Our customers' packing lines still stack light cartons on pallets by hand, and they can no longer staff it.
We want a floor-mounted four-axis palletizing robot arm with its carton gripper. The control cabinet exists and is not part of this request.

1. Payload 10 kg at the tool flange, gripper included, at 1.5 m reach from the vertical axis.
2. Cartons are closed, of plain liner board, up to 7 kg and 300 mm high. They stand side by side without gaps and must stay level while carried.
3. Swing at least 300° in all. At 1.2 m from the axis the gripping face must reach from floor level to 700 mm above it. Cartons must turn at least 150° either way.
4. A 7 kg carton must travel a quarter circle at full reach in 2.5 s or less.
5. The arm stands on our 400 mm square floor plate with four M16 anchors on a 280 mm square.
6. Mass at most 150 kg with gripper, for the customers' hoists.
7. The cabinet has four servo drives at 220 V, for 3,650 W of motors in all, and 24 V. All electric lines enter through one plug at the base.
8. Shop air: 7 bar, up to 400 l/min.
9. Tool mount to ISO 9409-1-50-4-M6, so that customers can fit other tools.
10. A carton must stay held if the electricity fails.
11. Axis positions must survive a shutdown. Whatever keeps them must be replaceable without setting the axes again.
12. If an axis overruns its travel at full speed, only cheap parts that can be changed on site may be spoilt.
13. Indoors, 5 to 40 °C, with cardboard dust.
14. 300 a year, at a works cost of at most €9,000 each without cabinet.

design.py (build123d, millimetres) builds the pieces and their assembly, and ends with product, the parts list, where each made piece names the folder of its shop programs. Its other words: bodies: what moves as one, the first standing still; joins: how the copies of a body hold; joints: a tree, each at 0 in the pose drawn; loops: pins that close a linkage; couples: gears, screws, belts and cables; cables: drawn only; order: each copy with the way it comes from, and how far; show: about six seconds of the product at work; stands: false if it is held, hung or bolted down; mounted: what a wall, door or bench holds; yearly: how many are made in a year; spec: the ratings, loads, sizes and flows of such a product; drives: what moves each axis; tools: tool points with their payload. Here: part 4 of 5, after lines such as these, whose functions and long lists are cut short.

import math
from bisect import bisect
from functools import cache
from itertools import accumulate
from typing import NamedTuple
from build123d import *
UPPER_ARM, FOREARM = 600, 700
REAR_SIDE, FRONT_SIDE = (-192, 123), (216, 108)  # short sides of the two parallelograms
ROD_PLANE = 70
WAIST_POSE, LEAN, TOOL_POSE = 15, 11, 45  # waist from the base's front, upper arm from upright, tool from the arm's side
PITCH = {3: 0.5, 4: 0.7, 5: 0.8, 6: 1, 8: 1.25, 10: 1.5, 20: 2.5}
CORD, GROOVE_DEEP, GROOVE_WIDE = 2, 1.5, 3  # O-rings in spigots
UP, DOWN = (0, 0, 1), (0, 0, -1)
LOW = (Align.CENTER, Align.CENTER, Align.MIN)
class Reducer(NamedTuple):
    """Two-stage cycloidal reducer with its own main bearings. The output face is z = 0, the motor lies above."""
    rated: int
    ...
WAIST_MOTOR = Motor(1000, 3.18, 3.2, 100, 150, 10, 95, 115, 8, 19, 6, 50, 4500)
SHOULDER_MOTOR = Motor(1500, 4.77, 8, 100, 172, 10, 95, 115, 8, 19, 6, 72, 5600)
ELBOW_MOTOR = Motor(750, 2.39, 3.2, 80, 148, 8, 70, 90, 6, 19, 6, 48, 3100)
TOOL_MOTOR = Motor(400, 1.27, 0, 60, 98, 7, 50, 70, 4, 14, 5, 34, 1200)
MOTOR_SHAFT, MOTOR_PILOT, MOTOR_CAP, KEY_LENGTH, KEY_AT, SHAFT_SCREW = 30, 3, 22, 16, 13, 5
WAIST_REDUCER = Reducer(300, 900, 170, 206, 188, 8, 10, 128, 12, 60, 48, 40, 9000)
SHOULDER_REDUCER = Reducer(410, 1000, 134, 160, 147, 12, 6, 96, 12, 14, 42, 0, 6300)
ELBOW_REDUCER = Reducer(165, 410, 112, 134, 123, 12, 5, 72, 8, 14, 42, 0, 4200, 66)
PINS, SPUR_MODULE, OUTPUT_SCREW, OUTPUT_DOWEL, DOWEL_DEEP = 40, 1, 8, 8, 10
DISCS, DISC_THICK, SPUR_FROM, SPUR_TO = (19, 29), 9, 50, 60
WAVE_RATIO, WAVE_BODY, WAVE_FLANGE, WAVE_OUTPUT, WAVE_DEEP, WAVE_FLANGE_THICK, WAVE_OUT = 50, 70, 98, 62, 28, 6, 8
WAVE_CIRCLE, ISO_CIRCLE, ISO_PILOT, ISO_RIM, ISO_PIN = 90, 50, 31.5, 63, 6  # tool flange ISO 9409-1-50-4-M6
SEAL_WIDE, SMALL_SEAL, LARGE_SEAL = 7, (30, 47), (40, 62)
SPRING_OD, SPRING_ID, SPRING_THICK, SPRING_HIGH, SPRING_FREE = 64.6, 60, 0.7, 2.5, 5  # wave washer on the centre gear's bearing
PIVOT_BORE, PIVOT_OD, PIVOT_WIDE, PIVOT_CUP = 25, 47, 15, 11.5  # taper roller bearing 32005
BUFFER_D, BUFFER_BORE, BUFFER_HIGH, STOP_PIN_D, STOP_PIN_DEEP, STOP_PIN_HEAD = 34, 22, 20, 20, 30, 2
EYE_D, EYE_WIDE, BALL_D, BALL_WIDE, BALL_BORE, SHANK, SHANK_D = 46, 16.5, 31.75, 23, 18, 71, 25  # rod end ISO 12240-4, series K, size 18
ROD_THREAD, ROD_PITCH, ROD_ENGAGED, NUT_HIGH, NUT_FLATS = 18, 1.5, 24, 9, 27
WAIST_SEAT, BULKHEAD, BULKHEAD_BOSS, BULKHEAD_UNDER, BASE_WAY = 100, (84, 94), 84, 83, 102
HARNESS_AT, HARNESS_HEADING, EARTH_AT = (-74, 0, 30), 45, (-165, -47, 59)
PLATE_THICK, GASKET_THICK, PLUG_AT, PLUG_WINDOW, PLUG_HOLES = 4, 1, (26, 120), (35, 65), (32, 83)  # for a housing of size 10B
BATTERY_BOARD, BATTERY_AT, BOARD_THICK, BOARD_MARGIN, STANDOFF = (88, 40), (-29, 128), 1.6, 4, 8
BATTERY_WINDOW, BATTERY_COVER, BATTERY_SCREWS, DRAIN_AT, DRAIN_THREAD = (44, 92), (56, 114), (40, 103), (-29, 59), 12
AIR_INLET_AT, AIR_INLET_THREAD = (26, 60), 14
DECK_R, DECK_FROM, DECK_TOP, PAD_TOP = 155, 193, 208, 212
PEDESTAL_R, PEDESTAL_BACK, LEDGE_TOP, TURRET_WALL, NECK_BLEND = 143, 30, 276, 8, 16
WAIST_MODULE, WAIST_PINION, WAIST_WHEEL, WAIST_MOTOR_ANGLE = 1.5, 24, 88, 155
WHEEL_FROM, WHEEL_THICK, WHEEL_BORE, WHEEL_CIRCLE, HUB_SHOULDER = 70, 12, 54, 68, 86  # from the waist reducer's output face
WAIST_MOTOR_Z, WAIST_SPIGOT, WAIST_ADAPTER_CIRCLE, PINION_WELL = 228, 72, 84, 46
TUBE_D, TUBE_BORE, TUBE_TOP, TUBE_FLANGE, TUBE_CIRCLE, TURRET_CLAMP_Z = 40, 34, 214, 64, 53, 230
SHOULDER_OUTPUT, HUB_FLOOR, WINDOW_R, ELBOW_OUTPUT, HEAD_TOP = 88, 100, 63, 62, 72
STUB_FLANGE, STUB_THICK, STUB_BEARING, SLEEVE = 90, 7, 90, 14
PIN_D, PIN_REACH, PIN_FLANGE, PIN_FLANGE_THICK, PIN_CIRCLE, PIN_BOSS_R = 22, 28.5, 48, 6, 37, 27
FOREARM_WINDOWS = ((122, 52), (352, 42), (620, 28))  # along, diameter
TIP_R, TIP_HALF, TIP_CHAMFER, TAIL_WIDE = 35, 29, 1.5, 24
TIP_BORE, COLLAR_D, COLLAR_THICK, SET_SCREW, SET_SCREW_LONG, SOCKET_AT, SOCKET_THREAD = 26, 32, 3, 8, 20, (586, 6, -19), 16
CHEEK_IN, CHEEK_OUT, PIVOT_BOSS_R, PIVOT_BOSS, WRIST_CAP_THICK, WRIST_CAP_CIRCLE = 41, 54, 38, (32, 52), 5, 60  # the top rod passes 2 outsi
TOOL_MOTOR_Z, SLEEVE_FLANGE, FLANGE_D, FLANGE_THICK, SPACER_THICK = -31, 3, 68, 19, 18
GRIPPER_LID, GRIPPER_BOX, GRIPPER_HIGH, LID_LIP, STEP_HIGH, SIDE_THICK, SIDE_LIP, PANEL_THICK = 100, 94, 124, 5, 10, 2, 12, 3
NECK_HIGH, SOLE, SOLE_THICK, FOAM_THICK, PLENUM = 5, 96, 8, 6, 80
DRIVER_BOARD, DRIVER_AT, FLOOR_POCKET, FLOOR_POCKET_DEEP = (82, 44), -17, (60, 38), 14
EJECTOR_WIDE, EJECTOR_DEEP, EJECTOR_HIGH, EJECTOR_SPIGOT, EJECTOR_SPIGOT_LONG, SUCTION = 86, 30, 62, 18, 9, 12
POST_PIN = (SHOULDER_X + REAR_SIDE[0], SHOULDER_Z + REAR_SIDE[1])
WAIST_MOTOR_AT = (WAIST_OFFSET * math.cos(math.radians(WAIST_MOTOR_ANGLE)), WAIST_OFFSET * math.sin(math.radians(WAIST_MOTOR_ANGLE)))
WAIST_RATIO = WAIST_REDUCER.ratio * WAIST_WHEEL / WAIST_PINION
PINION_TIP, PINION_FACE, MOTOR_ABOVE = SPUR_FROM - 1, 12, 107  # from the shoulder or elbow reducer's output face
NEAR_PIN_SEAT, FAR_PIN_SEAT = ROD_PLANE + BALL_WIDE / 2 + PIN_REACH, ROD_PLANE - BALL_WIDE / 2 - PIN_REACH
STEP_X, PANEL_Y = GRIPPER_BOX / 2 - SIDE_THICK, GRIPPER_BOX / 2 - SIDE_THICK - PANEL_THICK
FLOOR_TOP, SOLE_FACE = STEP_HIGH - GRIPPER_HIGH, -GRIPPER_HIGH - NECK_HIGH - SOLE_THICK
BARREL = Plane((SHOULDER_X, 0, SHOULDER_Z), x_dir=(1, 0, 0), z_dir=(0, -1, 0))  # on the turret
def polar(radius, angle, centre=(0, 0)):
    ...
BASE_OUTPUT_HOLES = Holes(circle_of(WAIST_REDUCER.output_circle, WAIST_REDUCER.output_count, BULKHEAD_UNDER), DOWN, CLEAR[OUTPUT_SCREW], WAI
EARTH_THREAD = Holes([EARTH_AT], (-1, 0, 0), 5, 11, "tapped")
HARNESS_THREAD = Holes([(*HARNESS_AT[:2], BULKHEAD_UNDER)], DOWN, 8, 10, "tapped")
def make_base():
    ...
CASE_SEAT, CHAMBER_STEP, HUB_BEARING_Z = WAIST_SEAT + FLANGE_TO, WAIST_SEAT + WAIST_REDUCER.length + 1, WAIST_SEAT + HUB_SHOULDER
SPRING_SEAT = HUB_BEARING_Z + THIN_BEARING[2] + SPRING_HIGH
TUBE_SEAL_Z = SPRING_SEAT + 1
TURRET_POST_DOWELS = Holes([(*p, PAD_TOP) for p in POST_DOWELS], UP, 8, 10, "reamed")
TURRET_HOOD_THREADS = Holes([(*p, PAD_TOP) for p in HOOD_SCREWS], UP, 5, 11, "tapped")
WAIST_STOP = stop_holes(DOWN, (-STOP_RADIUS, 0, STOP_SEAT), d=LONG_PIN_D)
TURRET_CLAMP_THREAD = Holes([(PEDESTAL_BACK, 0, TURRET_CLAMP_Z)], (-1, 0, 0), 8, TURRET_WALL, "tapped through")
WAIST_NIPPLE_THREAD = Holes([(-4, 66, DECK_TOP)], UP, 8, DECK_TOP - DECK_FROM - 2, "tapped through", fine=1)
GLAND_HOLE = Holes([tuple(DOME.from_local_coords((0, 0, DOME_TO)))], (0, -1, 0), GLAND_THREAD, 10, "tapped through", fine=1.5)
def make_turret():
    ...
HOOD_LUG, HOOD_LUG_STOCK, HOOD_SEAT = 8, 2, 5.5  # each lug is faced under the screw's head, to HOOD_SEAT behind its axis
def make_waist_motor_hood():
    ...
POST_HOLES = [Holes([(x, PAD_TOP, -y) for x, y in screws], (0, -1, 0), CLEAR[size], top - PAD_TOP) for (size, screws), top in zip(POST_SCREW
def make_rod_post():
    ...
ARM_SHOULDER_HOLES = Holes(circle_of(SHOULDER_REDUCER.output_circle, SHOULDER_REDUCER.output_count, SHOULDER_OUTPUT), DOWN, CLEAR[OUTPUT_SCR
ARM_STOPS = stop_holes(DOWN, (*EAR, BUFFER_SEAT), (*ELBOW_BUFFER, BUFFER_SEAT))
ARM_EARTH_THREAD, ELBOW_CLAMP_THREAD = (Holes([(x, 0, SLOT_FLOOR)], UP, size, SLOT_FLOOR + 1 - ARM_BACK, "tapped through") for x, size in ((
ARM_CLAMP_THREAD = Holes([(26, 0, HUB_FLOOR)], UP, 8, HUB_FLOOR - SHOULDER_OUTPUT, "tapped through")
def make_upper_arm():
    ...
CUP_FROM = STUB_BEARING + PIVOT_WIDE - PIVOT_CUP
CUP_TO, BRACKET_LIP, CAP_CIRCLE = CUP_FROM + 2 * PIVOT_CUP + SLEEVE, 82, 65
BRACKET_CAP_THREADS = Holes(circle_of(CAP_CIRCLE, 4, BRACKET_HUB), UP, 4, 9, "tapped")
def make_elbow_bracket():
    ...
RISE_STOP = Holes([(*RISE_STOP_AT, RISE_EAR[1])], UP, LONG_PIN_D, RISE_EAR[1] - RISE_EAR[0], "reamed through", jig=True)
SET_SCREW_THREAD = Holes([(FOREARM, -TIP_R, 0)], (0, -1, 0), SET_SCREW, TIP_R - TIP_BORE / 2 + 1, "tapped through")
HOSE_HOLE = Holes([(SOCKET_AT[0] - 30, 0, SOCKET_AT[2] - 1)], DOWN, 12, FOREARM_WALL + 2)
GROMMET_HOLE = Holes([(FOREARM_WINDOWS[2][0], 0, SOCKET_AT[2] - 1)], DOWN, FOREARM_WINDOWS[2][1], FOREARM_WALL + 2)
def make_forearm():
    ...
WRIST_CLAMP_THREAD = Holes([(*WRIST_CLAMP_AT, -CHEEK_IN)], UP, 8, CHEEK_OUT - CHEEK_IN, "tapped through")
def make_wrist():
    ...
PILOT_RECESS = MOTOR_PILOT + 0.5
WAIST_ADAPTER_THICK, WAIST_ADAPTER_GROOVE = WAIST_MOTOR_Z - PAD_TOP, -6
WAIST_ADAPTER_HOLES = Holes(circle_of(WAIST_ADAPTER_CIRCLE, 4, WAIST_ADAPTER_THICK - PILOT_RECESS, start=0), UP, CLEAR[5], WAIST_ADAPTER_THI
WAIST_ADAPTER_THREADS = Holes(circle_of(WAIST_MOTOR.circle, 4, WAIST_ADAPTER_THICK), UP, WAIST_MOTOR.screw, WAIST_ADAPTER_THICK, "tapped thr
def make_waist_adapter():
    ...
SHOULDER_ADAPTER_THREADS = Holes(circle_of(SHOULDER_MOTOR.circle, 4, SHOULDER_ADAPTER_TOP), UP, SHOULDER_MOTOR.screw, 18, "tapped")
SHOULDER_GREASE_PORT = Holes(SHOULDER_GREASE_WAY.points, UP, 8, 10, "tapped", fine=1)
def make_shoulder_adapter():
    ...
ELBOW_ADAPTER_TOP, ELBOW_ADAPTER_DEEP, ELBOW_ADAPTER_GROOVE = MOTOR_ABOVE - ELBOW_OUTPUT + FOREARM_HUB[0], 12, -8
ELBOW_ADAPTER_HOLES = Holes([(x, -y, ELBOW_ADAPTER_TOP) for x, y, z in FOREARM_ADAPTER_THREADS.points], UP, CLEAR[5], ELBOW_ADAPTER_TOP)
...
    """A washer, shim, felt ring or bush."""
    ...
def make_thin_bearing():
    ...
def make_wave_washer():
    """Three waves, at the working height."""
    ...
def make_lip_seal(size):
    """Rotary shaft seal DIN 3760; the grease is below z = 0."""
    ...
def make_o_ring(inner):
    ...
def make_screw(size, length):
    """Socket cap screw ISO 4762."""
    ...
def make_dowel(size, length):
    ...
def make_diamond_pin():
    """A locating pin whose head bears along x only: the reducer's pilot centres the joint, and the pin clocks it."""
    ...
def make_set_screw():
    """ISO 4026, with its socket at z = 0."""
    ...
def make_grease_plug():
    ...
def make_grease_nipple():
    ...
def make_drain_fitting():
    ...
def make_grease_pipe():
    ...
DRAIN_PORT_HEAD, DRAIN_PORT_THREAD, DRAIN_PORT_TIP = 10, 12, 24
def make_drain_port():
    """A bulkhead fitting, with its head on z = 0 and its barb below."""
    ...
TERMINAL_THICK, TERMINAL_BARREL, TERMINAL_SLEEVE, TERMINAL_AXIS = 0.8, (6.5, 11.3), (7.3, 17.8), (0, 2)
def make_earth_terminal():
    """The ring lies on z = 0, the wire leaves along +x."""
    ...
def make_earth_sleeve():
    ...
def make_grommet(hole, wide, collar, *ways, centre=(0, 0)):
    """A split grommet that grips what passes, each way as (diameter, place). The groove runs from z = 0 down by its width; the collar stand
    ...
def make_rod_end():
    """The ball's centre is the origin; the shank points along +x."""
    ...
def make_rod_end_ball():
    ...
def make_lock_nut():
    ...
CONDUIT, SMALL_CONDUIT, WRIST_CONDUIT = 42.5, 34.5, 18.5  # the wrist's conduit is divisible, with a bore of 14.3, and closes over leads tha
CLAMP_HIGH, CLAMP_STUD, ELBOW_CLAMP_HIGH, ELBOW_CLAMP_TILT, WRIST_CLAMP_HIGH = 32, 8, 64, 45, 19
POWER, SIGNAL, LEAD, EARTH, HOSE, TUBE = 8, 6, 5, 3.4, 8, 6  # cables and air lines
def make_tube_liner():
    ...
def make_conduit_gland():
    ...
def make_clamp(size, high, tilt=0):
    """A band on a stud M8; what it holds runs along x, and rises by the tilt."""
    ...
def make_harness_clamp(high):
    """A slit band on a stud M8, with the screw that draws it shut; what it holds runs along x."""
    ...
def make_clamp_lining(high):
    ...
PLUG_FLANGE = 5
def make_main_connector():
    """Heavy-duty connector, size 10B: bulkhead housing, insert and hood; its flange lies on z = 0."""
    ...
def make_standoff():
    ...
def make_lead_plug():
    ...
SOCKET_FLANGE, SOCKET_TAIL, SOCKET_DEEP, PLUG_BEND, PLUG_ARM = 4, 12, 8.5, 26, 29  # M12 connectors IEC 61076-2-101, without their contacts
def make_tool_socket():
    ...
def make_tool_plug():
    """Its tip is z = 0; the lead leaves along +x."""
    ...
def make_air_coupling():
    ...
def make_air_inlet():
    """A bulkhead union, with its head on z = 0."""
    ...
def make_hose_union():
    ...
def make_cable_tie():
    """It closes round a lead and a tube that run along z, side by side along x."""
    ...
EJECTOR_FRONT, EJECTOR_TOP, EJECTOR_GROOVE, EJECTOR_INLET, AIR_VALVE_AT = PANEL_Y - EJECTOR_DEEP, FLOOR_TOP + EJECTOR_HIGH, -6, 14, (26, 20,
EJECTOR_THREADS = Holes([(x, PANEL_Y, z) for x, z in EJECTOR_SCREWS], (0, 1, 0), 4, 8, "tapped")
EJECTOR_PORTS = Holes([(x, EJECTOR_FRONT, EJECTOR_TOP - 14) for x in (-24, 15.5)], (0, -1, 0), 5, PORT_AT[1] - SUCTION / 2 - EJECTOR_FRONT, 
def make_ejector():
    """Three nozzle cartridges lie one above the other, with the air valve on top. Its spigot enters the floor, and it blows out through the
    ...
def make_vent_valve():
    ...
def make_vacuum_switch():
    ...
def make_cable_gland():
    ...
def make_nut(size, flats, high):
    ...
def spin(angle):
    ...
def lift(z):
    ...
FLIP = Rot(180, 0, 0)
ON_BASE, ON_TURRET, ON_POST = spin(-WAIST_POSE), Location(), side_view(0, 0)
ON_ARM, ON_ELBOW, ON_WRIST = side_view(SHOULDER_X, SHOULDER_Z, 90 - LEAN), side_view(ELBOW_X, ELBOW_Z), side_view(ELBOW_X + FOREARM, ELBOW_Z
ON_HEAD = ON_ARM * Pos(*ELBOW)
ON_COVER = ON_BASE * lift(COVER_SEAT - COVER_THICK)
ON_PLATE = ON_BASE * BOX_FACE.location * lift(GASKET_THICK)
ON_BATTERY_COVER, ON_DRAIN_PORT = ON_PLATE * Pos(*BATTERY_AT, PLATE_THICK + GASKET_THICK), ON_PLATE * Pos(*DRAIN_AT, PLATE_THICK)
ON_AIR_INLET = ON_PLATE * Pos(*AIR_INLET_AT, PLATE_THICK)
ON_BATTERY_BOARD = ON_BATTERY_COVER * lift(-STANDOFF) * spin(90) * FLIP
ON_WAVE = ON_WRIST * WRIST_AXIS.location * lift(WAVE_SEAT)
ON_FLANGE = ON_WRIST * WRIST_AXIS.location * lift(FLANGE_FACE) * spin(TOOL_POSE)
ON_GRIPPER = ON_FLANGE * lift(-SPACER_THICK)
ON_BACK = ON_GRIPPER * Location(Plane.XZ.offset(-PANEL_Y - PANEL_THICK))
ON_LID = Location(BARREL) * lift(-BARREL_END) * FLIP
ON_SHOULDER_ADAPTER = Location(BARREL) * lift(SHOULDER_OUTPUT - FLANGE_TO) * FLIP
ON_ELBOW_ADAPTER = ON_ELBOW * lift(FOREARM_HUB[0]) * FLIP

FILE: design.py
ON_WAIST_ADAPTER = Pos(*WAIST_MOTOR_AT, PAD_TOP)


class Gearing(NamedTuple):
    """A reducer in its place, with the carrier turned by an angle from the case."""
    unit: Reducer
    case: Location
    angle: float

    @property
    def carrier(self):
        return self.case * spin(self.angle)

    @property
    def input(self):
        return self.case * spin(self.angle * self.unit.ratio)

    @property
    def bearings(self):
        return [self.case * lift(RACE[0]), self.case * lift(2 * MIDDLE - RACE[0]) * FLIP]

    @property
    def cranks(self):
        return [self.carrier * Pos(side * self.unit.crank_radius, 0) * spin(-PINS * self.angle) for side in (1, -1)]

    @property
    def discs(self):
        return [self.carrier * spin(half) * Pos(*polar(self.unit.throw, -PINS * self.angle), z) for half, z in zip((0, 180), DISCS)]


WAIST_GEARING = Gearing(WAIST_REDUCER, lift(WAIST_SEAT) * spin(WAIST_MOTOR_ANGLE), -WAIST_POSE - WAIST_MOTOR_ANGLE)
SHOULDER_GEARING = Gearing(SHOULDER_REDUCER, Location(BARREL) * lift(SHOULDER_OUTPUT) * FLIP, LEAN - 90)
ELBOW_GEARING = Gearing(ELBOW_REDUCER, ON_ELBOW * lift(ELBOW_OUTPUT) * FLIP, LEAN - 90)
ON_WAIST_MOTOR, ON_SHOULDER_MOTOR = Pos(*WAIST_MOTOR_AT, WAIST_MOTOR_Z), SHOULDER_GEARING.case * lift(MOTOR_ABOVE) * spin(90)
ON_ELBOW_MOTOR, ON_TOOL_MOTOR = ELBOW_GEARING.case * lift(MOTOR_ABOVE), ON_WAVE * lift(TOOL_ADAPTER_TOP) * spin(180)
ON_WAIST_ROTOR = ON_WAIST_MOTOR * spin(WAIST_MOTOR_ANGLE + 180 / WAIST_PINION - WAIST_GEARING.angle * WAIST_RATIO)
ON_SHOULDER_ROTOR, ON_ELBOW_ROTOR = SHOULDER_GEARING.input * lift(MOTOR_ABOVE), ELBOW_GEARING.input * lift(MOTOR_ABOVE)
ON_WHEEL = WAIST_GEARING.input * lift(WHEEL_FROM)

# The four rod pins in the order post, bracket rear, bracket front, horn; z runs from the flange to the ball
ROD_PINS = [ON_POST * Pos(*POST_PIN, FAR_PIN_SEAT), ON_ELBOW * Pos(*REAR_SIDE, NEAR_PIN_SEAT) * FLIP, ON_ELBOW * Pos(*FRONT_SIDE, NEAR_PIN_SEAT) * FLIP, ON_WRIST * Pos(*FRONT_SIDE, FAR_PIN_SEAT)]
BALLS = [pin * lift(PIN_REACH + BALL_WIDE / 2) for pin in ROD_PINS]
ROD_STARTS = [ON_POST * Pos(*POST_PIN, ROD_PLANE) * spin(90 - LEAN), ON_ELBOW * Pos(*FRONT_SIDE, ROD_PLANE)]
ROD_FINISHES = [start * Pos(length, 0) * spin(180) for start, length in zip(ROD_STARTS, (UPPER_ARM, FOREARM))]
ALONG_ROD = Location(Plane.YZ)
PIVOTS = [ON_ELBOW * lift(STUB_BEARING + PIVOT_WIDE) * FLIP, ON_ELBOW * lift(STUB_END - PIVOT_WIDE), ON_WRIST * lift(WRIST_SHAFT_HALF) * FLIP, ON_WRIST * lift(-WRIST_SHAFT_HALF)]
WRIST_SIDES = [ON_WRIST, ON_WRIST * FLIP]
WASHER, STUB_WASHER, SEALING_WASHER, EARTH_WASHER = (10.5, 25, 4), (10.5, 32, 6), (5.5, 9, 1), (5.3, 10, 0.6)  # DIN 7349, shaft end washer, DIN 7603, DIN 6797
FELT, STUB_FELT = (50, 64, 4), (33, 52, 4)  # each is squeezed into a gap of 3
SHAFT_ENDS = [ON_WAIST_ROTOR * lift(-WAIST_GEAR.motor_face) * FLIP, *[rotor * lift(-INPUT_GEAR.motor_face) * FLIP for rotor in (ON_SHOULDER_ROTOR, ON_ELBOW_ROTOR)], ON_WAVE * lift(WAVE_TEETH) * FLIP]
SHAFT_SCREWS = [end * lift(SEALING_WASHER[2]) for end in SHAFT_ENDS]
EARTHS = [ON_BASE * Location(Plane(EARTH_AT, x_dir=UP, z_dir=EARTH_THREAD.out)), ON_ARM * Pos(*ARM_EARTH_THREAD.points[0]) * spin(180)]
ON_HARNESS_CLAMP, HARNESS_CLAMP_HIGH = ON_BASE * Pos(*HARNESS_THREAD.points[0]) * spin(HARNESS_HEADING) * FLIP, BULKHEAD_UNDER - HARNESS_AT[2]
ON_TURRET_CLAMP = Location(Plane(TURRET_CLAMP_THREAD.points[0], x_dir=UP, z_dir=TURRET_CLAMP_THREAD.out))
ON_ELBOW_CLAMP, ON_WRIST_CLAMP = ON_ARM * Pos(*ELBOW_CLAMP_THREAD.points[0]), ON_WRIST * Pos(*WRIST_CLAMP_THREAD.points[0]) * spin(-90)
ON_TOOL_SOCKET = ON_ELBOW * Pos(*SOCKET_AT) * spin(-60) * FLIP
ON_TOOL_PLUG = ON_TOOL_SOCKET * lift(SOCKET_FLANGE - SOCKET_DEEP)
CONDUIT_CENTRE = (4, 4)  # in the near grommet, on the side away from the folded upper arm
ELBOW_LEADS = [(POWER, (-5, -1)), (SIGNAL, (-2, 8))]  # in the far grommet
GROMMETS = [ON_ELBOW * Pos(FOREARM_WINDOWS[0][0], 0, -0.5), ON_ELBOW * Pos(FOREARM_WINDOWS[0][0], 0, -37) * FLIP, *[ON_ELBOW * Pos(*holes.points[0][:2], -19.5) * FLIP for holes in (GROMMET_HOLE, HOSE_HOLE)]]
UNION_AT = (440, 12, 4)  # in the forearm
ON_UNION = ON_ELBOW * Pos(*UNION_AT) * ALONG_ROD


def at_holes(frame, holes, above=0):
    return [frame * place for place in holes.places(above)]


def turned_over(holes):
    """The same holes, seen from their other end."""
    out = Vector(holes.out)
    return holes._replace(points=[tuple(Vector(p) - out * holes.depth) for p in holes.points], out=tuple(-out))


STOPS = at_holes(ON_TURRET, WAIST_STOP) + at_holes(ON_ARM, ARM_STOPS) + at_holes(ON_ELBOW, RISE_STOP)
BUFFERS = [stop * lift(reach) for stop, reach in zip(STOPS, (WAIST_PIN.reach, 0, 0, RISE_PIN.reach))]
ON_VENT_VALVE, ON_VACUUM_SWITCH = at_holes(ON_GRIPPER, EJECTOR_PORTS)
OUTPUT_DOWELS = [gearing.carrier * Pos(*carrier_dowel(gearing.unit).points[0]) * lift(DOWEL_DEEP) * FLIP for gearing in (WAIST_GEARING, SHOULDER_GEARING, ELBOW_GEARING)]
ON_GREASE_PIPE, = at_holes(ON_SHOULDER_ADAPTER, SHOULDER_GREASE_PORT)
ON_SET_SCREW, = at_holes(ON_ELBOW, SET_SCREW_THREAD, SHAFT_GROOVE_R + SET_SCREW_LONG - TIP_R)
ON_DRAIN, *GREASE_PLUGS = at_holes(WAIST_GEARING.carrier, WAIST_GREASE_PORTS) + at_holes(SHOULDER_GEARING.carrier, SHOULDER_DRAIN) + at_holes(ON_ELBOW_ADAPTER, ELBOW_GREASE_PORTS) + [ON_DRAIN_PORT * lift(DRAIN_PORT_HEAD)]
STANDOFFS = at_holes(ON_BATTERY_COVER, turned_over(BATTERY_BOARD_THREADS)) + at_holes(ON_GRIPPER, FLOOR_BOARD_THREADS)
SCREWS = {  # size, length, places
    "Base cover screw": (4, 10, at_holes(ON_COVER, COVER_HOLES)),
    "Connector plate screw": (5, 14, at_holes(ON_PLATE, PLATE_HOLES)),
    "Connector screw": (4, 10, at_holes(ON_PLATE, PLATE_PLUG_THREADS, PLUG_FLANGE)),
    "Board screw": (3, 6, [at * lift(STANDOFF + BOARD_THICK) for at in STANDOFFS]),
    "Battery cover screw": (4, 10, at_holes(ON_BATTERY_COVER, BATTERY_COVER_HOLES)),
    "Earth screw": (5, 10, [at * lift(TERMINAL_THICK + EARTH_WASHER[2]) for at in EARTHS]),
    "Waist output screw": (OUTPUT_SCREW, 30, at_holes(ON_BASE, BASE_OUTPUT_HOLES)),
    "Waist case screw": (WAIST_REDUCER.case_screw, 35, at_holes(WAIST_GEARING.case, reducer_case_holes(WAIST_REDUCER))),
    "Tube screw": (4, 12, at_holes(WAIST_GEARING.carrier, TUBE_HOLES)),
    "Wheel screw, thread lock": (5, 16, at_holes(ON_WHEEL, WHEEL_HOLES, -WHEEL_HOLES.sunk[1])),
    "Pinion screw, thread lock": (SHAFT_SCREW, 40, SHAFT_SCREWS[:3]),
    "Waist adapter screw": (5, 14, at_holes(ON_WAIST_ADAPTER, WAIST_ADAPTER_HOLES, -WAIST_ADAPTER_HOLES.sunk[1])),
    "Waist motor screw": (WAIST_MOTOR.screw, 25, at_holes(ON_WAIST_ADAPTER, WAIST_ADAPTER_THREADS, WAIST_MOTOR.flange)),
    "Hood screw": (5, 16, at_holes(ON_TURRET, TURRET_HOOD_THREADS, HOOD_LUG)),
    "Post screw": (10, 80, at_holes(ON_POST, turned_over(POST_HOLES[0]))),
    "Post heel screw": (8, 30, at_holes(ON_POST, turned_over(POST_HOLES[1]))),
    "Shoulder case screw": (SHOULDER_REDUCER.case_screw, 55, at_holes(SHOULDER_GEARING.case, reducer_case_holes(SHOULDER_REDUCER))),
    "Shoulder motor screw": (SHOULDER_MOTOR.screw, 25, at_holes(ON_SHOULDER_ADAPTER, SHOULDER_ADAPTER_THREADS, SHOULDER_MOTOR.flange)),
    "Lid screw": (5, 30, at_holes(ON_LID, LID_HOLES, -LID_HOLES.sunk[1])),
    "Shoulder output screw": (OUTPUT_SCREW, 25, at_holes(ON_ARM, turned_over(ARM_SHOULDER_HOLES))),

    "Elbow output screw": (OUTPUT_SCREW, 30, at_holes(ON_HEAD, STUB_HOLES)),
    "Elbow case screw": (ELBOW_REDUCER.case_screw, 30, at_holes(ELBOW_GEARING.case, reducer_case_holes(ELBOW_REDUCER))),
    "Elbow adapter screw": (5, 20, at_holes(ON_ELBOW_ADAPTER, ELBOW_ADAPTER_HOLES)),
    "Elbow motor screw": (ELBOW_MOTOR.screw, 20, at_holes(ON_ELBOW_ADAPTER, ELBOW_ADAPTER_THREADS, ELBOW_MOTOR.flange)),
    "Stub screw, thread lock": (10, 25, [ON_HEAD * lift(STUB_END + STUB_WASHER[2])]),
    "Elbow cap screw": (4, 12, at_holes(ON_ELBOW, BRACKET_CAP_THREADS, CAP_FLANGE)),
    "Pin flange screw": (4, 14, [at for pin in ROD_PINS for at in at_holes(pin, ROD_PIN_HOLES)]),
    "Ball screw, thread lock": (10, 20, [ball * lift(BALL_WIDE / 2 + WASHER[2]) for ball in BALLS]),
    "Wrist cap screw": (4, 12, [at for side in WRIST_SIDES for at in at_holes(side * lift(PIVOT_BOSS[1]), WRIST_CAP_HOLES, -WRIST_CAP_HOLES.sunk[1])]),
    "Wave unit screw": (4, 20, at_holes(ON_WAVE, WAVE_HOLES)),
    "Tool motor screw": (TOOL_MOTOR.screw, 16, at_holes(ON_WAVE, TOOL_ADAPTER_THREADS, TOOL_MOTOR.flange)),
    "Generator screw, thread lock": (SHAFT_SCREW, 25, SHAFT_SCREWS[3:]),
    "Flange screw": (4, 20, at_holes(ON_FLANGE, FLANGE_HOLES, -FLANGE_HOLES.sunk[1])),
    "Gripper screw": (6, 45, at_holes(ON_GRIPPER, turned_over(GRIPPER_LID_HOLES))),
    "Gripper side screw, thread lock": (4, 10, [at for holes in LID_SIDE_THREADS + FLOOR_SIDE_THREADS for at in at_holes(ON_GRIPPER, holes, SIDE_THICK)]),
    "Ejector screw": (4, 10, at_holes(ON_GRIPPER, EJECTOR_THREADS, PANEL_THICK))}
O_RINGS = {  # bore, places
    "Waist case O-ring": (WAIST_REDUCER.body - 2 * GROOVE_DEEP, [WAIST_GEARING.case * lift(REDUCER_GROOVE + GROOVE_WIDE / 2)]),
    "Waist adapter O-ring": (WAIST_SPIGOT - 2 * GROOVE_DEEP, [ON_WAIST_ADAPTER * lift(WAIST_ADAPTER_GROOVE + GROOVE_WIDE / 2)]),
    "Tube O-ring": (TUBE_D + 2 * GROOVE_DEEP - 2 * CORD, [lift(WAIST_SEAT + TUBE_RING_Z)]),
    "Shoulder O-ring": (SHOULDER_REDUCER.body - 2 * GROOVE_DEEP, [SHOULDER_GEARING.case * lift(REDUCER_GROOVE + GROOVE_WIDE / 2)]),
    "Elbow O-ring": (ELBOW_REDUCER.body - 2 * GROOVE_DEEP, [ELBOW_GEARING.case * lift(REDUCER_GROOVE + GROOVE_WIDE / 2), ON_ELBOW_ADAPTER * lift(ELBOW_ADAPTER_GROOVE + GROOVE_WIDE / 2)]),
    "Wave unit O-ring": (WAVE_BODY - 2 * GROOVE_DEEP, [ON_WAVE * lift(WAVE_GROOVE + GROOVE_WIDE / 2)]),
    "Ejector O-ring": (EJECTOR_SPIGOT - 2 * GROOVE_DEEP, [ON_GRIPPER * Pos(*PORT_AT, FLOOR_TOP + EJECTOR_GROOVE + GROOVE_WIDE / 2)]),
    "Flange O-ring": (FLANGE_RING, [ON_FLANGE * lift(FLANGE_THICK - GROOVE_DEEP / 2)])}
SEAL_UNDER = lift(-PILOT_RECESS - SEAL_WIDE)
ON_LEAD_PLUG, ON_AIR_COUPLING = (ON_ELBOW * Pos(x, y, out) * Rot(90, 0, 0) * Rot(0, lean, 0) for x, y, out, lean in ((149, -76, 3, 8), (163, -70, 2, 26)))
ON_CABLE_TIE, ON_TUBE_END = ON_ELBOW * Pos(150, -30, 24) * Rot(126, 0, 0) * Rot(0, 14, 0), Location(Plane((120, -203, 106), z_dir=(-0.35, -0.15, -1)))


def each(piece, places):
    return [place * piece for place in places]


def screws(name):
    size, length, places = SCREWS[name]
    return each(make_screw(size, length), places)


def o_rings(name):
    return each(make_o_ring(O_RINGS[name][0]), O_RINGS[name][1])


def motor_bearings(motor, place):
    return each(make_motor_bearing(motor), [place * lift(2), place * lift(motor_rooms(motor)[2] - 10)])


if __name__ == "__main__":
    rod_end, lock_nut, ball = make_rod_end(), make_lock_nut(), make_rod_end_ball()
    assembly = Compound(children=[
        ON_BASE * make_base(),  # Base-1
        ON_COVER * make_base_cover(),  # Base cover-1
        ON_PLATE * lift(-GASKET_THICK) * make_connector_gasket(),  # Connector gasket-1
        ON_PLATE * make_connector_plate(),  # Connector plate-1
        ON_PLATE * Pos(*PLUG_AT, PLATE_THICK) * make_main_connector(),  # Main connector-1
        ON_BATTERY_COVER * lift(-GASKET_THICK) * make_battery_gasket(),  # Battery gasket-1
        ON_BATTERY_COVER * make_battery_cover(),  # Battery cover-1
        ON_BATTERY_BOARD * make_battery_board(),  # Battery board-1
        ON_AIR_INLET * make_air_inlet(),  # Air inlet-1
        ON_AIR_INLET * lift(-PLATE_THICK) * FLIP * make_nut(AIR_INLET_THREAD, 17, 4),  # Air inlet nut-1
        ON_HARNESS_CLAMP * make_harness_clamp(HARNESS_CLAMP_HIGH),  # Harness clamp-1
        ON_HARNESS_CLAMP * make_clamp_lining(HARNESS_CLAMP_HIGH),  # Harness clamp lining-1
        ON_TURRET_CLAMP * make_harness_clamp(PEDESTAL_BACK),  # Turret clamp-1
        ON_TURRET_CLAMP * make_clamp_lining(PEDESTAL_BACK),  # Turret clamp lining-1
        *each(make_standoff(), STANDOFFS),  # Standoff
        *each(make_earth_terminal(), EARTHS),  # Earth terminal
        *each(make_earth_sleeve(), EARTHS),  # Earth terminal sleeve
        *each(make_ring(*EARTH_WASHER), [at * lift(TERMINAL_THICK) for at in EARTHS]),  # Earth washer
        STOPS[0] * make_waist_stop_pin(),  # Waist stop pin-1
        *each(make_stop_pin(), STOPS[1:3]),  # Stop pin
        STOPS[3] * make_rise_stop_pin(),  # Rise stop pin-1
        *each(make_ring(BUFFER_BORE, BUFFER_D, BUFFER_HIGH), BUFFERS),  # Buffer
        *each(make_diamond_pin(), OUTPUT_DOWELS),  # Output dowel
        *each(make_grease_plug(), GREASE_PLUGS),  # Grease plug
        *each(make_grease_nipple(), [*at_holes(ON_TURRET, WAIST_NIPPLE_THREAD), ON_GREASE_PIPE * lift(GREASE_PIPE_LONG)]),  # Grease nipple
        ON_GREASE_PIPE * make_grease_pipe(),  # Grease pipe-1
        ON_DRAIN * make_drain_fitting(),  # Drain fitting-1
        ON_DRAIN_PORT * make_drain_port(),  # Drain port-1
        ON_DRAIN_PORT * lift(-PLATE_THICK) * FLIP * make_nut(DRAIN_THREAD, 18, 6),  # Drain port nut-1
        WAIST_GEARING.case * make_reducer_case(WAIST_REDUCER),  # Waist reducer case-1
        WAIST_GEARING.case * make_reducer_seal(WAIST_REDUCER),  # Waist reducer seal-1
        *each(make_reducer_bearing(WAIST_REDUCER), WAIST_GEARING.bearings),  # Waist reducer main bearing
        WAIST_GEARING.carrier * make_reducer_carrier(WAIST_REDUCER),  # Waist reducer carrier-1
        *each(make_reducer_crank(WAIST_REDUCER), WAIST_GEARING.cranks),  # Waist reducer crank
        *each(make_reducer_disc(WAIST_REDUCER), WAIST_GEARING.discs),  # Waist reducer disc
        SHOULDER_GEARING.case * make_reducer_case(SHOULDER_REDUCER),  # Shoulder reducer case-1
        SHOULDER_GEARING.case * make_reducer_seal(SHOULDER_REDUCER),  # Shoulder reducer seal-1
        *each(make_reducer_bearing(SHOULDER_REDUCER), SHOULDER_GEARING.bearings),  # Shoulder reducer main bearing
        SHOULDER_GEARING.carrier * make_reducer_carrier(SHOULDER_REDUCER),  # Shoulder reducer carrier-1
        *each(make_reducer_crank(SHOULDER_REDUCER), SHOULDER_GEARING.cranks),  # Shoulder reducer crank
        *each(make_reducer_disc(SHOULDER_REDUCER), SHOULDER_GEARING.discs),  # Shoulder reducer disc
        ELBOW_GEARING.case * make_reducer_case(ELBOW_REDUCER),  # Elbow reducer case-1
        ELBOW_GEARING.case * make_reducer_seal(ELBOW_REDUCER),  # Elbow reducer seal-1
        *each(make_reducer_bearing(ELBOW_REDUCER), ELBOW_GEARING.bearings),  # Elbow reducer main bearing
        ELBOW_GEARING.carrier * make_reducer_carrier(ELBOW_REDUCER),  # Elbow reducer carrier-1
        *each(make_reducer_crank(ELBOW_REDUCER), ELBOW_GEARING.cranks),  # Elbow reducer crank
        *each(make_reducer_disc(ELBOW_REDUCER), ELBOW_GEARING.discs),  # Elbow reducer disc
        WAIST_GEARING.input * make_centre_gear(),  # Waist reducer centre gear-1
        lift(WAIST_SEAT + LOWER_HUB_BEARING) * make_thin_bearing(),  # Waist reducer input bearing-1
        lift(HUB_BEARING_Z) * make_thin_bearing(),  # Centre gear bearing-1
        lift(SPRING_SEAT - SPRING_HIGH) * make_wave_washer(),  # Wave spring washer-1
        ON_WHEEL * make_waist_wheel(),  # Waist wheel-1
        WAIST_GEARING.carrier * make_cable_tube(),  # Cable tube-1
        *each(make_tube_liner(), [lift(WAIST_SEAT - TUBE_FLANGE_THICK) * FLIP, lift(TUBE_TOP)]),  # Tube liner
        ON_TURRET * make_turret(),  # Turret-1
        ON_WAIST_ADAPTER * make_waist_adapter(),  # Waist adapter-1
        ON_WAIST_ROTOR * lift(-WAIST_GEAR.motor_face) * make_waist_pinion(),  # Waist pinion-1
        *each(make_lip_seal(LARGE_SEAL), [lift(TUBE_SEAL_Z), ON_WAIST_MOTOR * SEAL_UNDER]),  # Large lip seal
        *each(make_lip_seal(SMALL_SEAL), [motor * SEAL_UNDER for motor in (ON_SHOULDER_MOTOR, ON_ELBOW_MOTOR, ON_TOOL_MOTOR)]),  # Small lip seal
        ON_WAIST_MOTOR * make_motor_housing(WAIST_MOTOR),  # Waist motor housing-1
        ON_WAIST_MOTOR * make_motor_stator(WAIST_MOTOR),  # Waist motor stator-1
        ON_WAIST_ROTOR * make_motor_rotor(WAIST_MOTOR),  # Waist motor rotor-1
        *motor_bearings(WAIST_MOTOR, ON_WAIST_MOTOR),  # Waist motor bearing
        ON_WAIST_MOTOR * make_motor_brake(WAIST_MOTOR),  # Waist motor brake-1
        ON_WAIST_MOTOR * make_motor_encoder(WAIST_MOTOR),  # Waist motor encoder-1
        ON_SHOULDER_MOTOR * make_motor_housing(SHOULDER_MOTOR),  # Shoulder motor housing-1
        ON_SHOULDER_MOTOR * make_motor_stator(SHOULDER_MOTOR),  # Shoulder motor stator-1
        ON_SHOULDER_ROTOR * make_motor_rotor(SHOULDER_MOTOR),  # Shoulder motor rotor-1
        *motor_bearings(SHOULDER_MOTOR, ON_SHOULDER_MOTOR),  # Shoulder motor bearing
        ON_SHOULDER_MOTOR * make_motor_brake(SHOULDER_MOTOR),  # Shoulder motor brake-1
        ON_SHOULDER_MOTOR * make_motor_encoder(SHOULDER_MOTOR),  # Shoulder motor encoder-1
        ON_ELBOW_MOTOR * make_motor_housing(ELBOW_MOTOR),  # Elbow motor housing-1
        ON_ELBOW_MOTOR * make_motor_stator(ELBOW_MOTOR),  # Elbow motor stator-1
        ON_ELBOW_ROTOR * make_motor_rotor(ELBOW_MOTOR),  # Elbow motor rotor-1
        *motor_bearings(ELBOW_MOTOR, ON_ELBOW_MOTOR),  # Elbow motor bearing
        ON_ELBOW_MOTOR * make_motor_brake(ELBOW_MOTOR),  # Elbow motor brake-1
        ON_ELBOW_MOTOR * make_motor_encoder(ELBOW_MOTOR),  # Elbow motor encoder-1
        ON_TOOL_MOTOR * make_motor_housing(TOOL_MOTOR),  # Tool motor housing-1
        ON_TOOL_MOTOR * make_motor_stator(TOOL_MOTOR),  # Tool motor stator-1
        ON_TOOL_MOTOR * make_motor_rotor(TOOL_MOTOR),  # Tool motor rotor-1
        *motor_bearings(TOOL_MOTOR, ON_TOOL_MOTOR),  # Tool motor bearing
        ON_TOOL_MOTOR * make_motor_encoder(TOOL_MOTOR),  # Tool motor encoder-1
        *each(make_key(WAIST_MOTOR.key, WAIST_MOTOR.shaft), [ON_WAIST_ROTOR, ON_SHOULDER_ROTOR, ON_ELBOW_ROTOR]),  # Motor key
        ON_TOOL_MOTOR * make_key(TOOL_MOTOR.key, TOOL_MOTOR.shaft),  # Tool motor key-1
        *each(make_input_pinion(), [rotor * lift(-INPUT_GEAR.motor_face) for rotor in (ON_SHOULDER_ROTOR, ON_ELBOW_ROTOR)]),  # Input pinion
        *each(make_ring(*SEALING_WASHER), SHAFT_ENDS),  # Sealing washer
        ON_TURRET * make_waist_motor_hood(),  # Waist motor hood-1
        ON_POST * make_rod_post(),  # Rod post-1
        *each(make_dowel(8, 20), at_holes(ON_TURRET, TURRET_POST_DOWELS, -TURRET_POST_DOWELS.depth)),  # Post dowel
        at_holes(ON_TURRET, GLAND_HOLE)[0] * make_conduit_gland(),  # Conduit gland-1
        ON_SHOULDER_ADAPTER * make_shoulder_adapter(),  # Shoulder adapter-1
        ON_LID * make_shoulder_lid(),  # Shoulder lid-1
        ON_ARM * make_upper_arm(),  # Upper arm-1
        ON_ARM * Pos(*ARM_CLAMP_THREAD.points[0]) * make_clamp(CONDUIT, CLAMP_HIGH),  # Conduit clamp-1
        ON_ELBOW_CLAMP * make_clamp(SMALL_CONDUIT, ELBOW_CLAMP_HIGH, ELBOW_CLAMP_TILT),  # Elbow clamp-1
        ON_HEAD * make_elbow_stub(),  # Elbow stub-1
        ON_HEAD * lift(STUB_BEARING + PIVOT_WIDE) * make_cone_spacer(),  # Cone spacer-1
        ON_HEAD * lift(STUB_END) * make_ring(*STUB_WASHER),  # Stub washer-1
        ON_ELBOW * make_elbow_bracket(),  # Elbow bracket-1
        ON_ELBOW * lift(BRACKET_LIP - STUB_FELT[2]) * make_ring(*STUB_FELT),  # Stub felt ring-1
        ON_ELBOW * lift(CUP_FROM + PIVOT_CUP) * make_bearing_sleeve(),  # Bearing sleeve-1
        ON_ELBOW * make_elbow_cap(),  # Elbow cap-1
        *each(make_pivot_cup(), PIVOTS),  # Pivot bearing cup
        *each(make_pivot_cone(), PIVOTS),  # Pivot bearing cone
        ON_ELBOW * make_forearm(),  # Forearm-1
        GROMMETS[0] * make_grommet(FOREARM_WINDOWS[0][1], 8, 12, (SMALL_CONDUIT, (0, 0)), centre=CONDUIT_CENTRE),  # Large grommet-1
        GROMMETS[1] * make_grommet(FOREARM_WINDOWS[0][1], 8, 4, *ELBOW_LEADS),  # Lead grommet-1
        GROMMETS[2] * make_grommet(FOREARM_WINDOWS[2][1], 6, 6, (WRIST_CONDUIT, (0, 0))),  # Small grommet-1
        GROMMETS[3] * make_grommet(HOSE_HOLE.d, 6, 3, (TUBE, (0, 0))),  # Hose grommet-1
        ON_UNION * make_hose_union(),  # Hose union-1
        ON_TOOL_SOCKET * make_tool_socket(),  # Tool socket-1
        ON_TOOL_PLUG * make_tool_plug(),  # Tool plug-1
        ON_ELBOW_ADAPTER * make_elbow_adapter(),  # Elbow adapter-1
        ON_LEAD_PLUG * make_lead_plug(),  # User lead plug-1
        ON_AIR_COUPLING * make_air_coupling(),  # Air coupling-1
        ON_CABLE_TIE * make_cable_tie(),  # Cable tie-1
        ON_WRIST * make_wrist_shaft(),  # Wrist shaft-1
        ON_SET_SCREW * make_set_screw(),  # Shaft set screw, thread lock-1
        ON_WRIST * make_wrist(),  # Wrist-1
        ON_WRIST_CLAMP * make_clamp(WRIST_CONDUIT, WRIST_CLAMP_HIGH),  # Wrist clamp-1
        *each(make_ring(*FELT), [side * lift(PIVOT_BOSS[0] - FELT[2]) for side in WRIST_SIDES]),  # Felt ring
        *each(make_ring(PIVOT_OD - 10, PIVOT_OD - 0.2, SHIM), [side * lift(WRIST_SHAFT_HALF) for side in WRIST_SIDES]),  # Shim
        *each(make_wrist_cap(), [side * lift(PIVOT_BOSS[1]) for side in WRIST_SIDES]),  # Wrist cap
        *each(make_rod_pin(), ROD_PINS),  # Rod pin
        *each(make_ring(*WASHER), [at * lift(BALL_WIDE / 2) for at in BALLS]),  # Pin washer
        ROD_STARTS[0] * ALONG_ROD * lift(SHANK - ROD_ENGAGED) * make_rear_rod(),  # Rear rod-1
        ROD_STARTS[1] * ALONG_ROD * lift(SHANK - ROD_ENGAGED) * make_top_rod(),  # Top rod-1
        *each(rod_end, ROD_STARTS),  # Right rod end
        *each(ball, BALLS[0::2]),  # Right rod end ball
        *each(rod_end, ROD_FINISHES),  # Left rod end
        *each(ball, BALLS[1::2]),  # Left rod end ball
        *each(lock_nut, [end * ALONG_ROD * lift(SHANK) for end in ROD_STARTS]),  # Right lock nut
        *each(lock_nut, [end * ALONG_ROD * lift(SHANK) for end in ROD_FINISHES]),  # Left lock nut
        ON_WAVE * make_tool_adapter(),  # Tool adapter-1
        ON_WAVE * make_wave_housing(),  # Strain wave housing-1
        ON_WAVE * spin(TOOL_POSE) * make_wave_output(),  # Strain wave output-1
        ON_WAVE * spin(180) * make_wave_generator(),  # Wave generator-1
        ON_FLANGE * make_tool_flange(),  # Tool flange-1
        ON_GRIPPER * make_tool_spacer(),  # Tool spacer-1
        ON_GRIPPER * Pos(ISO_CIRCLE / 2, 0, -GRIPPER_LID_DOWEL.depth) * make_dowel(ISO_PIN, 30),  # Tool dowel-1
        ON_GRIPPER * make_gripper_lid(),  # Gripper lid-1
        *each(make_gripper_side(), [ON_GRIPPER, ON_GRIPPER * spin(180)]),  # Gripper side
        ON_GRIPPER * Location(Plane.XZ.offset(PANEL_Y)) * make_gripper_window(),  # Gripper window-1
        ON_BACK * make_gripper_back(),  # Gripper back-1
        ON_GRIPPER * make_gripper_floor(),  # Gripper floor-1
        ON_GRIPPER * lift(SOLE_FACE - FOAM_THICK) * make_foam_pad(),  # Foam pad-1

        ON_GRIPPER * Pos(*FILTER_AT, SOLE_FACE + PLENUM_DEEP) * FLIP * Cylinder(FILTER_D / 2, 1.5, align=LOW),  # Filter disc-1
        ON_GRIPPER * Pos(0, DRIVER_AT, FLOOR_TOP + STANDOFF) * make_gripper_board(),  # Gripper board-1
        ON_GRIPPER * make_ejector(),  # Ejector-1
        ON_VENT_VALVE * make_vent_valve(),  # Vent valve-1
        ON_VACUUM_SWITCH * make_vacuum_switch(),  # Vacuum switch-1
        ON_BACK * Pos(*GLAND_AT) * FLIP * make_cable_gland(),  # Cable gland-1
        ON_BACK * Pos(*GLAND_AT, PANEL_THICK) * make_nut(12, 17, 5),  # Gland nut-1
        *o_rings("Waist case O-ring"),  # Waist case O-ring
        *o_rings("Waist adapter O-ring"),  # Waist adapter O-ring
        *o_rings("Tube O-ring"),  # Tube O-ring
        *o_rings("Shoulder O-ring"),  # Shoulder O-ring
        *o_rings("Elbow O-ring"),  # Elbow O-ring
        *o_rings("Wave unit O-ring"),  # Wave unit O-ring
        *o_rings("Flange O-ring"),  # Flange O-ring
        *o_rings("Ejector O-ring"),  # Ejector O-ring
        *screws("Base cover screw"),  # Base cover screw
        *screws("Connector plate screw"),  # Connector plate screw
        *screws("Connector screw"),  # Connector screw
        *screws("Board screw"),  # Board screw
        *screws("Earth screw"),  # Earth screw
        *screws("Battery cover screw"),  # Battery cover screw
        *screws("Waist output screw"),  # Waist output screw
        *screws("Waist case screw"),  # Waist case screw
        *screws("Tube screw"),  # Tube screw
        *screws("Wheel screw, thread lock"),  # Wheel screw, thread lock
        *screws("Pinion screw, thread lock"),  # Pinion screw, thread lock
        *screws("Waist adapter screw"),  # Waist adapter screw
        *screws("Waist motor screw"),  # Waist motor screw
        *screws("Hood screw"),  # Hood screw
        *screws("Post screw"),  # Post screw
        *screws("Post heel screw"),  # Post heel screw
        *screws("Shoulder case screw"),  # Shoulder case screw
        *screws("Shoulder motor screw"),  # Shoulder motor screw
        *screws("Lid screw"),  # Lid screw
        *screws("Shoulder output screw"),  # Shoulder output screw
        *screws("Elbow output screw"),  # Elbow output screw
        *screws("Elbow case screw"),  # Elbow case screw
        *screws("Elbow adapter screw"),  # Elbow adapter screw
        *screws("Elbow motor screw"),  # Elbow motor screw
        *screws("Stub screw, thread lock"),  # Stub screw, thread lock
        *screws("Elbow cap screw"),  # Elbow cap screw
        *screws("Pin flange screw"),  # Pin flange screw
        *screws("Ball screw, thread lock"),  # Ball screw, thread lock
        *screws("Wrist cap screw"),  # Wrist cap screw
        *screws("Wave unit screw"),  # Wave unit screw
        *screws("Tool motor screw"),  # Tool motor screw
        *screws("Generator screw, thread lock"),  # Generator screw, thread lock
        *screws("Flange screw"),  # Flange screw
        *screws("Gripper screw"),  # Gripper screw
        *screws("Gripper side screw, thread lock"),  # Gripper side screw, thread lock
        *screws("Ejector screw"),  # Ejector screw
    ])

# ---------------------------------------------------------------- the product
BLUE, BRIGHT, BLACK = "#1b3f8f paint", "bright steel", "blackened steel"


def made(folder, material, finish, **more):
    return {"folder": folder, "material": material, "finish": finish, **more}


def bought(name, material, finish, grams, **more):
    return {"bought": name, "material": material, "finish": finish, "grams": round(grams, 1), **more}


def thread(d, pitch, start, end, male=False, **more):
    return {"male": male, "d": d, "pitch": pitch, "from": list(start), "to": list(end), **more}


def threads(*patterns):
    return [thread(h.d, h.pitch, p, Vector(p) - Vector(h.out) * h.depth) for h in patterns for p in h.points]


def motor_pieces(joint, motor):
    name = f"AC servo motor 220 V {motor.watts} W, {motor.torque} N m, 3000 rpm, frame {motor.square}, shaft {motor.shaft} x {MOTOR_SHAFT}, thermal protector, 17 bit multi-turn absolute encoder" + (f", 24 V holding brake {motor.brake} N m" if motor.brake else "")
    return {f"{joint} motor housing": bought(name, "aluminium", "black paint", (0.2 if motor.brake else 0.3) * motor.grams),
            f"{joint} motor stator": bought(name, "electrical steel", "copper", (0.37 if motor.brake else 0.3) * motor.grams),
            f"{joint} motor rotor": bought(name, "alloy steel", BRIGHT, 0.24 * motor.grams, threads=[thread(SHAFT_SCREW, PITCH[SHAFT_SCREW], (0, 0, -MOTOR_SHAFT), (0, 0, 14 - MOTOR_SHAFT))]),
            f"{joint} motor bearing": bought(name, "bearing steel", "ground steel", 0.13 * motor.shaft ** 2),
            f"{joint} motor encoder": bought(name, "PBT-GF30", "#9a9a94 plastic", 0.03 * motor.grams),
            **({f"{joint} motor brake": bought(name, "steel", "zinc steel", 0.13 * motor.grams)} if motor.brake else {})}


def reducer_name(unit):
    return f"cycloidal reducer, two stages{', hollow' * bool(unit.bore)}, {unit.ratio:g} to 1, {unit.rated} N m, flange {unit.flange}, with main bearings"


def reducer_pieces(joint, unit):
    name, more = reducer_name(unit), (TUBE_THREADS, WAIST_GREASE_PORTS) if unit.bore else [SHOULDER_DRAIN] * (unit is SHOULDER_REDUCER)
    return {f"{joint} reducer case": bought(name, "alloy steel", BLUE, 0.31 * unit.grams),
            f"{joint} reducer carrier": bought(name, "alloy steel", BRIGHT, 0.36 * unit.grams, threads=threads(reducer_threads(unit), *more)),
            f"{joint} reducer main bearing": bought(name, "bearing steel", "ground steel", 0.03 * unit.grams),
            f"{joint} reducer seal": bought(name, "rubber NBR", "black rubber", 0.004 * unit.grams),
            f"{joint} reducer crank": bought(name, "bearing steel", "ground steel", 0.09 * unit.planet ** 2),
            f"{joint} reducer disc": bought(name, "bearing steel", "grey steel", 0.1 * unit.grams)}


def rod_threads(centres):
    length = centres - 2 * (SHANK - ROD_ENGAGED)
    return [thread(ROD_THREAD, ROD_PITCH, (0, 0, 0), (0, 0, ROD_THREADED - 1), True), thread(ROD_THREAD, ROD_PITCH, (0, 0, length), (0, 0, length - ROD_THREADED + 1), True, hand="left")]


def rod_end_pieces(hand):
    name = f"female rod end M18 x 1.5, {hand.lower()}-hand, bore {BALL_BORE}, lined, 35 kN"
    return {f"{hand} rod end": bought(name, "zinc steel", "#b5b2a2 steel", 240, threads=[thread(ROD_THREAD, ROD_PITCH, (SHANK, 0, 0), (SHANK - ROD_ENGAGED - 8, 0, 0), hand=hand.lower())]),
            f"{hand} rod end ball": bought(name, "bearing steel", "chrome", 70),
            f"{hand} lock nut": bought(f"thin hexagon nut ISO8675 M18 x 1.5, {hand.lower()}-hand", "steel", BLACK, 27, threads=[thread(ROD_THREAD, ROD_PITCH, (0, 0, 0), (0, 0, NUT_HIGH), hand=hand.lower())])}


PAINTED = ("Connector plate", "Battery cover", "Post", "Post heel", "Shoulder output", "Elbow case", "Elbow cap", "Pin flange", "Wrist cap", "Wave unit", "Lid")
WAVE_NAME = f"strain wave reducer, unit 20, {WAVE_RATIO} to 1, 25 N m, with crossed roller output bearing"
PIVOT_NAME = "taper roller bearing 32005, 25 x 47 x 15"
CLAMP_NAMES = {"Harness clamp": "rubber-lined screw clamp, range 22 to 27, swivelling on a long stud M8", "Turret clamp": "rubber-lined screw clamp, range 22 to 27, swivelling on a stud M8"}
TERMINAL_NAME = "crimp ring terminal M5, blue, 1.5-2.5 mm2"
PIECES = {
    "Base": made("base", "cast iron", BLUE),
    "Turret": made("turret", "ductile iron", BLUE),
    "Rod post": made("rod_post", "ductile iron", BLUE),
    "Upper arm": made("upper_arm", "ductile iron", BLUE),
    "Waist motor hood": made("waist_motor_hood", "aluminium A356", BLUE),
    "Elbow bracket": made("elbow_bracket", "aluminium A356", BLUE),
    "Forearm": made("forearm", "aluminium A356", BLUE),
    "Wrist": made("wrist", "aluminium A356", BLUE),
    "Shoulder lid": made("shoulder_lid", "aluminium 6061-T6", BLUE),
    "Elbow cap": made("elbow_cap", "aluminium 6061-T6", BLUE),
    "Wrist cap": made("wrist_cap", "aluminium 6061-T6", BLUE),
    "Waist adapter": made("waist_adapter", "aluminium 6061-T6", "aluminium"),
    "Shoulder adapter": made("shoulder_adapter", "aluminium 6061-T6", BLUE),
    "Elbow adapter": made("elbow_adapter", "aluminium 6061-T6", BLUE),
    "Tool adapter": made("tool_adapter", "aluminium 6061-T6", "aluminium"),
    "Waist pinion": made("waist_pinion", "case-hardening steel 16MnCr5", "ground steel"),
    "Input pinion": made("input_pinion", "case-hardening steel 16MnCr5", "ground steel"),
    "Waist wheel": made("waist_wheel", "case-hardening steel 16MnCr5", "ground steel"),
    "Cable tube": made("cable_tube", "steel C45", BLACK),
    "Elbow stub": made("elbow_stub", "alloy steel 42CrMo4", BLACK),
    "Bearing sleeve": made("bearing_sleeve", "steel C45", BRIGHT),
    "Cone spacer": made("cone_spacer", "steel C45", BRIGHT),
    "Wrist shaft": made("wrist_shaft", "alloy steel 42CrMo4", "ground steel"),
    "Stop pin": made("stop_pin", "mild steel S235", BLACK),
    "Waist stop pin": made("waist_stop_pin", "mild steel S235", BLACK),
    "Rise stop pin": made("rise_stop_pin", "mild steel S235", BLACK),
    "Rod pin": made("rod_pin", "alloy steel 42CrMo4", BLUE),
    "Rear rod": made("rear_rod", "steel C45", "chrome", threads=rod_threads(UPPER_ARM)),
    "Top rod": made("top_rod", "steel C45", "chrome", threads=rod_threads(FOREARM)),
    "Tool flange": made("tool_flange", "steel C45", BLUE),
    "Tool spacer": made("tool_spacer", "aluminium 6061-T6", BLUE),
    "Connector plate": made("connector_plate", "mild steel S235", BLUE),
    "Battery cover": made("battery_cover", "mild steel S235", BLUE),
    "Battery gasket": made("battery_gasket", "rubber NBR", "black rubber"),
    "Base cover": made("base_cover", "aluminium 5052-H32", "aluminium"),
    "Connector gasket": made("connector_gasket", "rubber NBR", "black rubber"),
    "Battery board": made("battery_board", "FR4", "green"),
    "Gripper board": made("gripper_board", "FR4", "blue"),
    "Gripper lid": made("gripper_lid", "aluminium 6061-T6", "aluminium"),
    "Gripper floor": made("gripper_floor", "aluminium 6061-T6", "#181818 anodised aluminium"),
    "Gripper side": made("gripper_side", "aluminium 5052-H32", "aluminium"),
    "Gripper back": made("gripper_back", "aluminium 5052-H32", "#181818 anodised aluminium"),
    "Gripper window": made("gripper_window", "acrylic", "clear"),
    "Foam pad": made("foam_pad", "foam", "black foam"),
    **motor_pieces("Waist", WAIST_MOTOR), **motor_pieces("Shoulder", SHOULDER_MOTOR), **motor_pieces("Elbow", ELBOW_MOTOR), **motor_pieces("Tool", TOOL_MOTOR),
    **reducer_pieces("Waist", WAIST_REDUCER), **reducer_pieces("Shoulder", SHOULDER_REDUCER), **reducer_pieces("Elbow", ELBOW_REDUCER),
    "Waist reducer centre gear": bought(reducer_name(WAIST_REDUCER), "alloy steel", BRIGHT, 520, threads=threads(HUB_THREADS)),
    "Waist reducer input bearing": bought(reducer_name(WAIST_REDUCER), "bearing steel", "ground steel", 52),
    "Centre gear bearing": bought("thin section ball bearing 6810, 50 x 65 x 7, 6.1 kN", "bearing steel", "ground steel", 52),
    "Wave spring washer": bought(f"wave spring washer for bearing 6810, {SPRING_OD} x {SPRING_ID} x {SPRING_THICK}, free height {SPRING_FREE}, 60 N at {SPRING_HIGH}", "spring steel", BRIGHT, 2.5),
    "Tube liner": bought("flanged plain bush 30 x 34 x 26, flange 42, plastic", "PA6", "#4a4a48 plastic", 9),
    "Strain wave housing": bought(WAVE_NAME, "alloy steel", BLUE, 470),
    "Strain wave output": bought(WAVE_NAME, "bearing steel", BRIGHT, 350, threads=threads(WAVE_THREADS)),
    "Wave generator": bought(WAVE_NAME, "bearing steel", BRIGHT, 160),
    "Pivot bearing cup": bought(PIVOT_NAME, "bearing steel 100Cr6", "ground steel", 36),
    "Pivot bearing cone": bought(PIVOT_NAME, "bearing steel 100Cr6", "ground steel", 74),
    **rod_end_pieces("Right"), **rod_end_pieces("Left"),
    "Large lip seal": bought("rotary shaft seal 40 x 62 x 7, type A, nbr", "rubber", "black rubber", 27),
    "Small lip seal": bought("rotary shaft seal 30 x 47 x 7, type A, nbr", "rubber", "black rubber", 16),
    "Felt ring": bought("felt sealing ring 50 x 64 x 4", "felt", "grey felt", 1.5),
    "Stub felt ring": bought("felt sealing ring 33 x 52 x 4", "felt", "grey felt", 1.5),
    "Filter disc": bought("filter felt disc 44 x 1.5 with a self-adhesive rim", "felt", "white felt", 0.5),
    "Large grommet": bought("split rubber grommet for a 52 mm hole, groove 8, eccentric, ribbed to hold corrugated conduit 34.5", "rubber", "black rubber", 22),
    "Lead grommet": bought("split rubber strain relief grommet for a 52 mm hole, groove 8, for two cables of 8 and 6", "rubber", "black rubber", 32),
    "Small grommet": bought("split rubber grommet for a 28 mm hole, groove 6, ribbed to hold corrugated conduit 18.5", "rubber", "black rubber", 7),
    "Hose grommet": bought("rubber grommet for a 12 mm hole, groove 6, bore 6", "rubber", "black rubber", 1.5),
    "Sealing washer": bought("flat sealing ring DIN 7603 5.5 x 9 x 1, copper, for M5", "copper", "copper", 0.4),
    "Earth terminal": bought(TERMINAL_NAME, "copper, tinned", "tin", 0.8),
    "Earth terminal sleeve": bought(TERMINAL_NAME, "pvc", "blue plastic", 0.1),
    "Earth washer": bought("toothed lock washer DIN6797 M5", "steel", "zinc steel", 0.2),
    "Shim": bought("shim ring DIN988 37 x 47 x 0.5, picked to set the preload", "steel", BRIGHT, 2.6),
    "Motor key": bought("shaft key 6 x 6 x 16 with round ends, supplied with the motor", "steel C45", BRIGHT, 4.1),
    "Tool motor key": bought("shaft key 5 x 5 x 16 with round ends, supplied with the motor", "steel C45", BRIGHT, 2.9),
    "Pin washer": bought("heavy washer DIN7349 M10", "steel", BLACK, 12.7),
    "Stub washer": bought("shaft end washer 10.5 x 32 x 6, hardened", "steel", BLACK, 34),
    "Post dowel": {"bought": "ISO2338 8x20"},
    "Output dowel": bought("diamond locating pin, hardened, shank 8 m6 x 10, relieved head 8 g6 x 10", "tool steel", "ground steel", 6.5),
    "Shaft set screw, thread lock": {"bought": "ISO4026 M8x20", "finish": BLACK},
    "Tool dowel": {"bought": "ISO2338 6x30"},
    "Buffer": bought("polyurethane bush 22 x 34 x 20, 90 Shore A", "polyurethane", "black rubber", 13),
    "Grease plug": bought("screw plug M8x1 with captive seal, steel, hexagon socket 4", "mild steel S235", "zinc steel", 5.1, threads=[thread(8, 1, (0, 0, 0), (0, 0, -8), True)]),
    "Grease nipple": bought("grease nipple M8x1, DIN 71412 A, straight", "zinc steel", "zinc steel", 4.4, threads=[thread(8, 1, (0, 0, -5.5), (0, 0, 0), True)]),
    "Drain fitting": bought("barbed hose fitting M8x1 with captive seal, 6 mm", "brass", "brass", 6, threads=[thread(8, 1, (0, 0, 0), (0, 0, -8), True)]),
    "Grease pipe": bought("grease nipple extension M8x1, 180 long", "zinc steel", "zinc steel", 130, threads=[thread(8, 1, (0, 0, 0), (0, 0, -8), True), thread(8, 1, (0, 0, GREASE_PIPE_LONG), (0, 0, GREASE_PIPE_LONG - 8))]),
    "Drain port": bought("bulkhead hose fitting M12x1, barb 6 mm, tapped M8x1", "brass", "brass", 26, threads=[thread(DRAIN_THREAD, 1, (0, 0, 0), (0, 0, -DRAIN_PORT_THREAD), True), thread(8, 1, (0, 0, DRAIN_PORT_HEAD), (0, 0, 0))]),
    "Drain port nut": {"bought": "ISO4035 M12x1"},
    "Standoff": bought("male-female hexagon standoff M3 x 8 + 3, 5.5 across flats, brass", "brass", "brass", 1.6, threads=[thread(3, 0.5, (0, 0, 0), (0, 0, -3), True), thread(3, 0.5, (0, 0, STANDOFF), (0, 0, STANDOFF - 6))]),
    "Main connector": bought("heavy-duty connector 10B, keyed, modular insert: 16 poles 250 V 16 A, 36 poles 50 V 4 A and earth, with hood and gland", "aluminium", "#b4b4ac paint", 420),
    "User lead plug": bought("circular cable plug M12 A, 4 pins, keyed, 30 V 4 A", "brass", "nickel", 22),
    "Tool socket": bought("circular connector M12 A, 5 pins, keyed, panel, front mount M16 x 1.5, with leads, 60 V 4 A", "brass", "nickel", 20,
                          threads=[thread(SOCKET_THREAD, 1.5, (0, 0, 0), (0, 0, -SOCKET_TAIL), True), thread(12, 1, (0, 0, SOCKET_FLANGE), (0, 0, SOCKET_FLANGE - SOCKET_DEEP - 0.5))]),
    "Tool plug": bought("circular cable plug M12 A, 5 pins, keyed, angled, 60 V 4 A", "PA6", "black plastic", 23, threads=[thread(12, 1, (0, 0, 0), (0, 0, SOCKET_DEEP), True)]),
    "Air coupling": bought("quick coupling for air, 6 mm tube, self-closing, 10 bar", "brass", "nickel", 30),
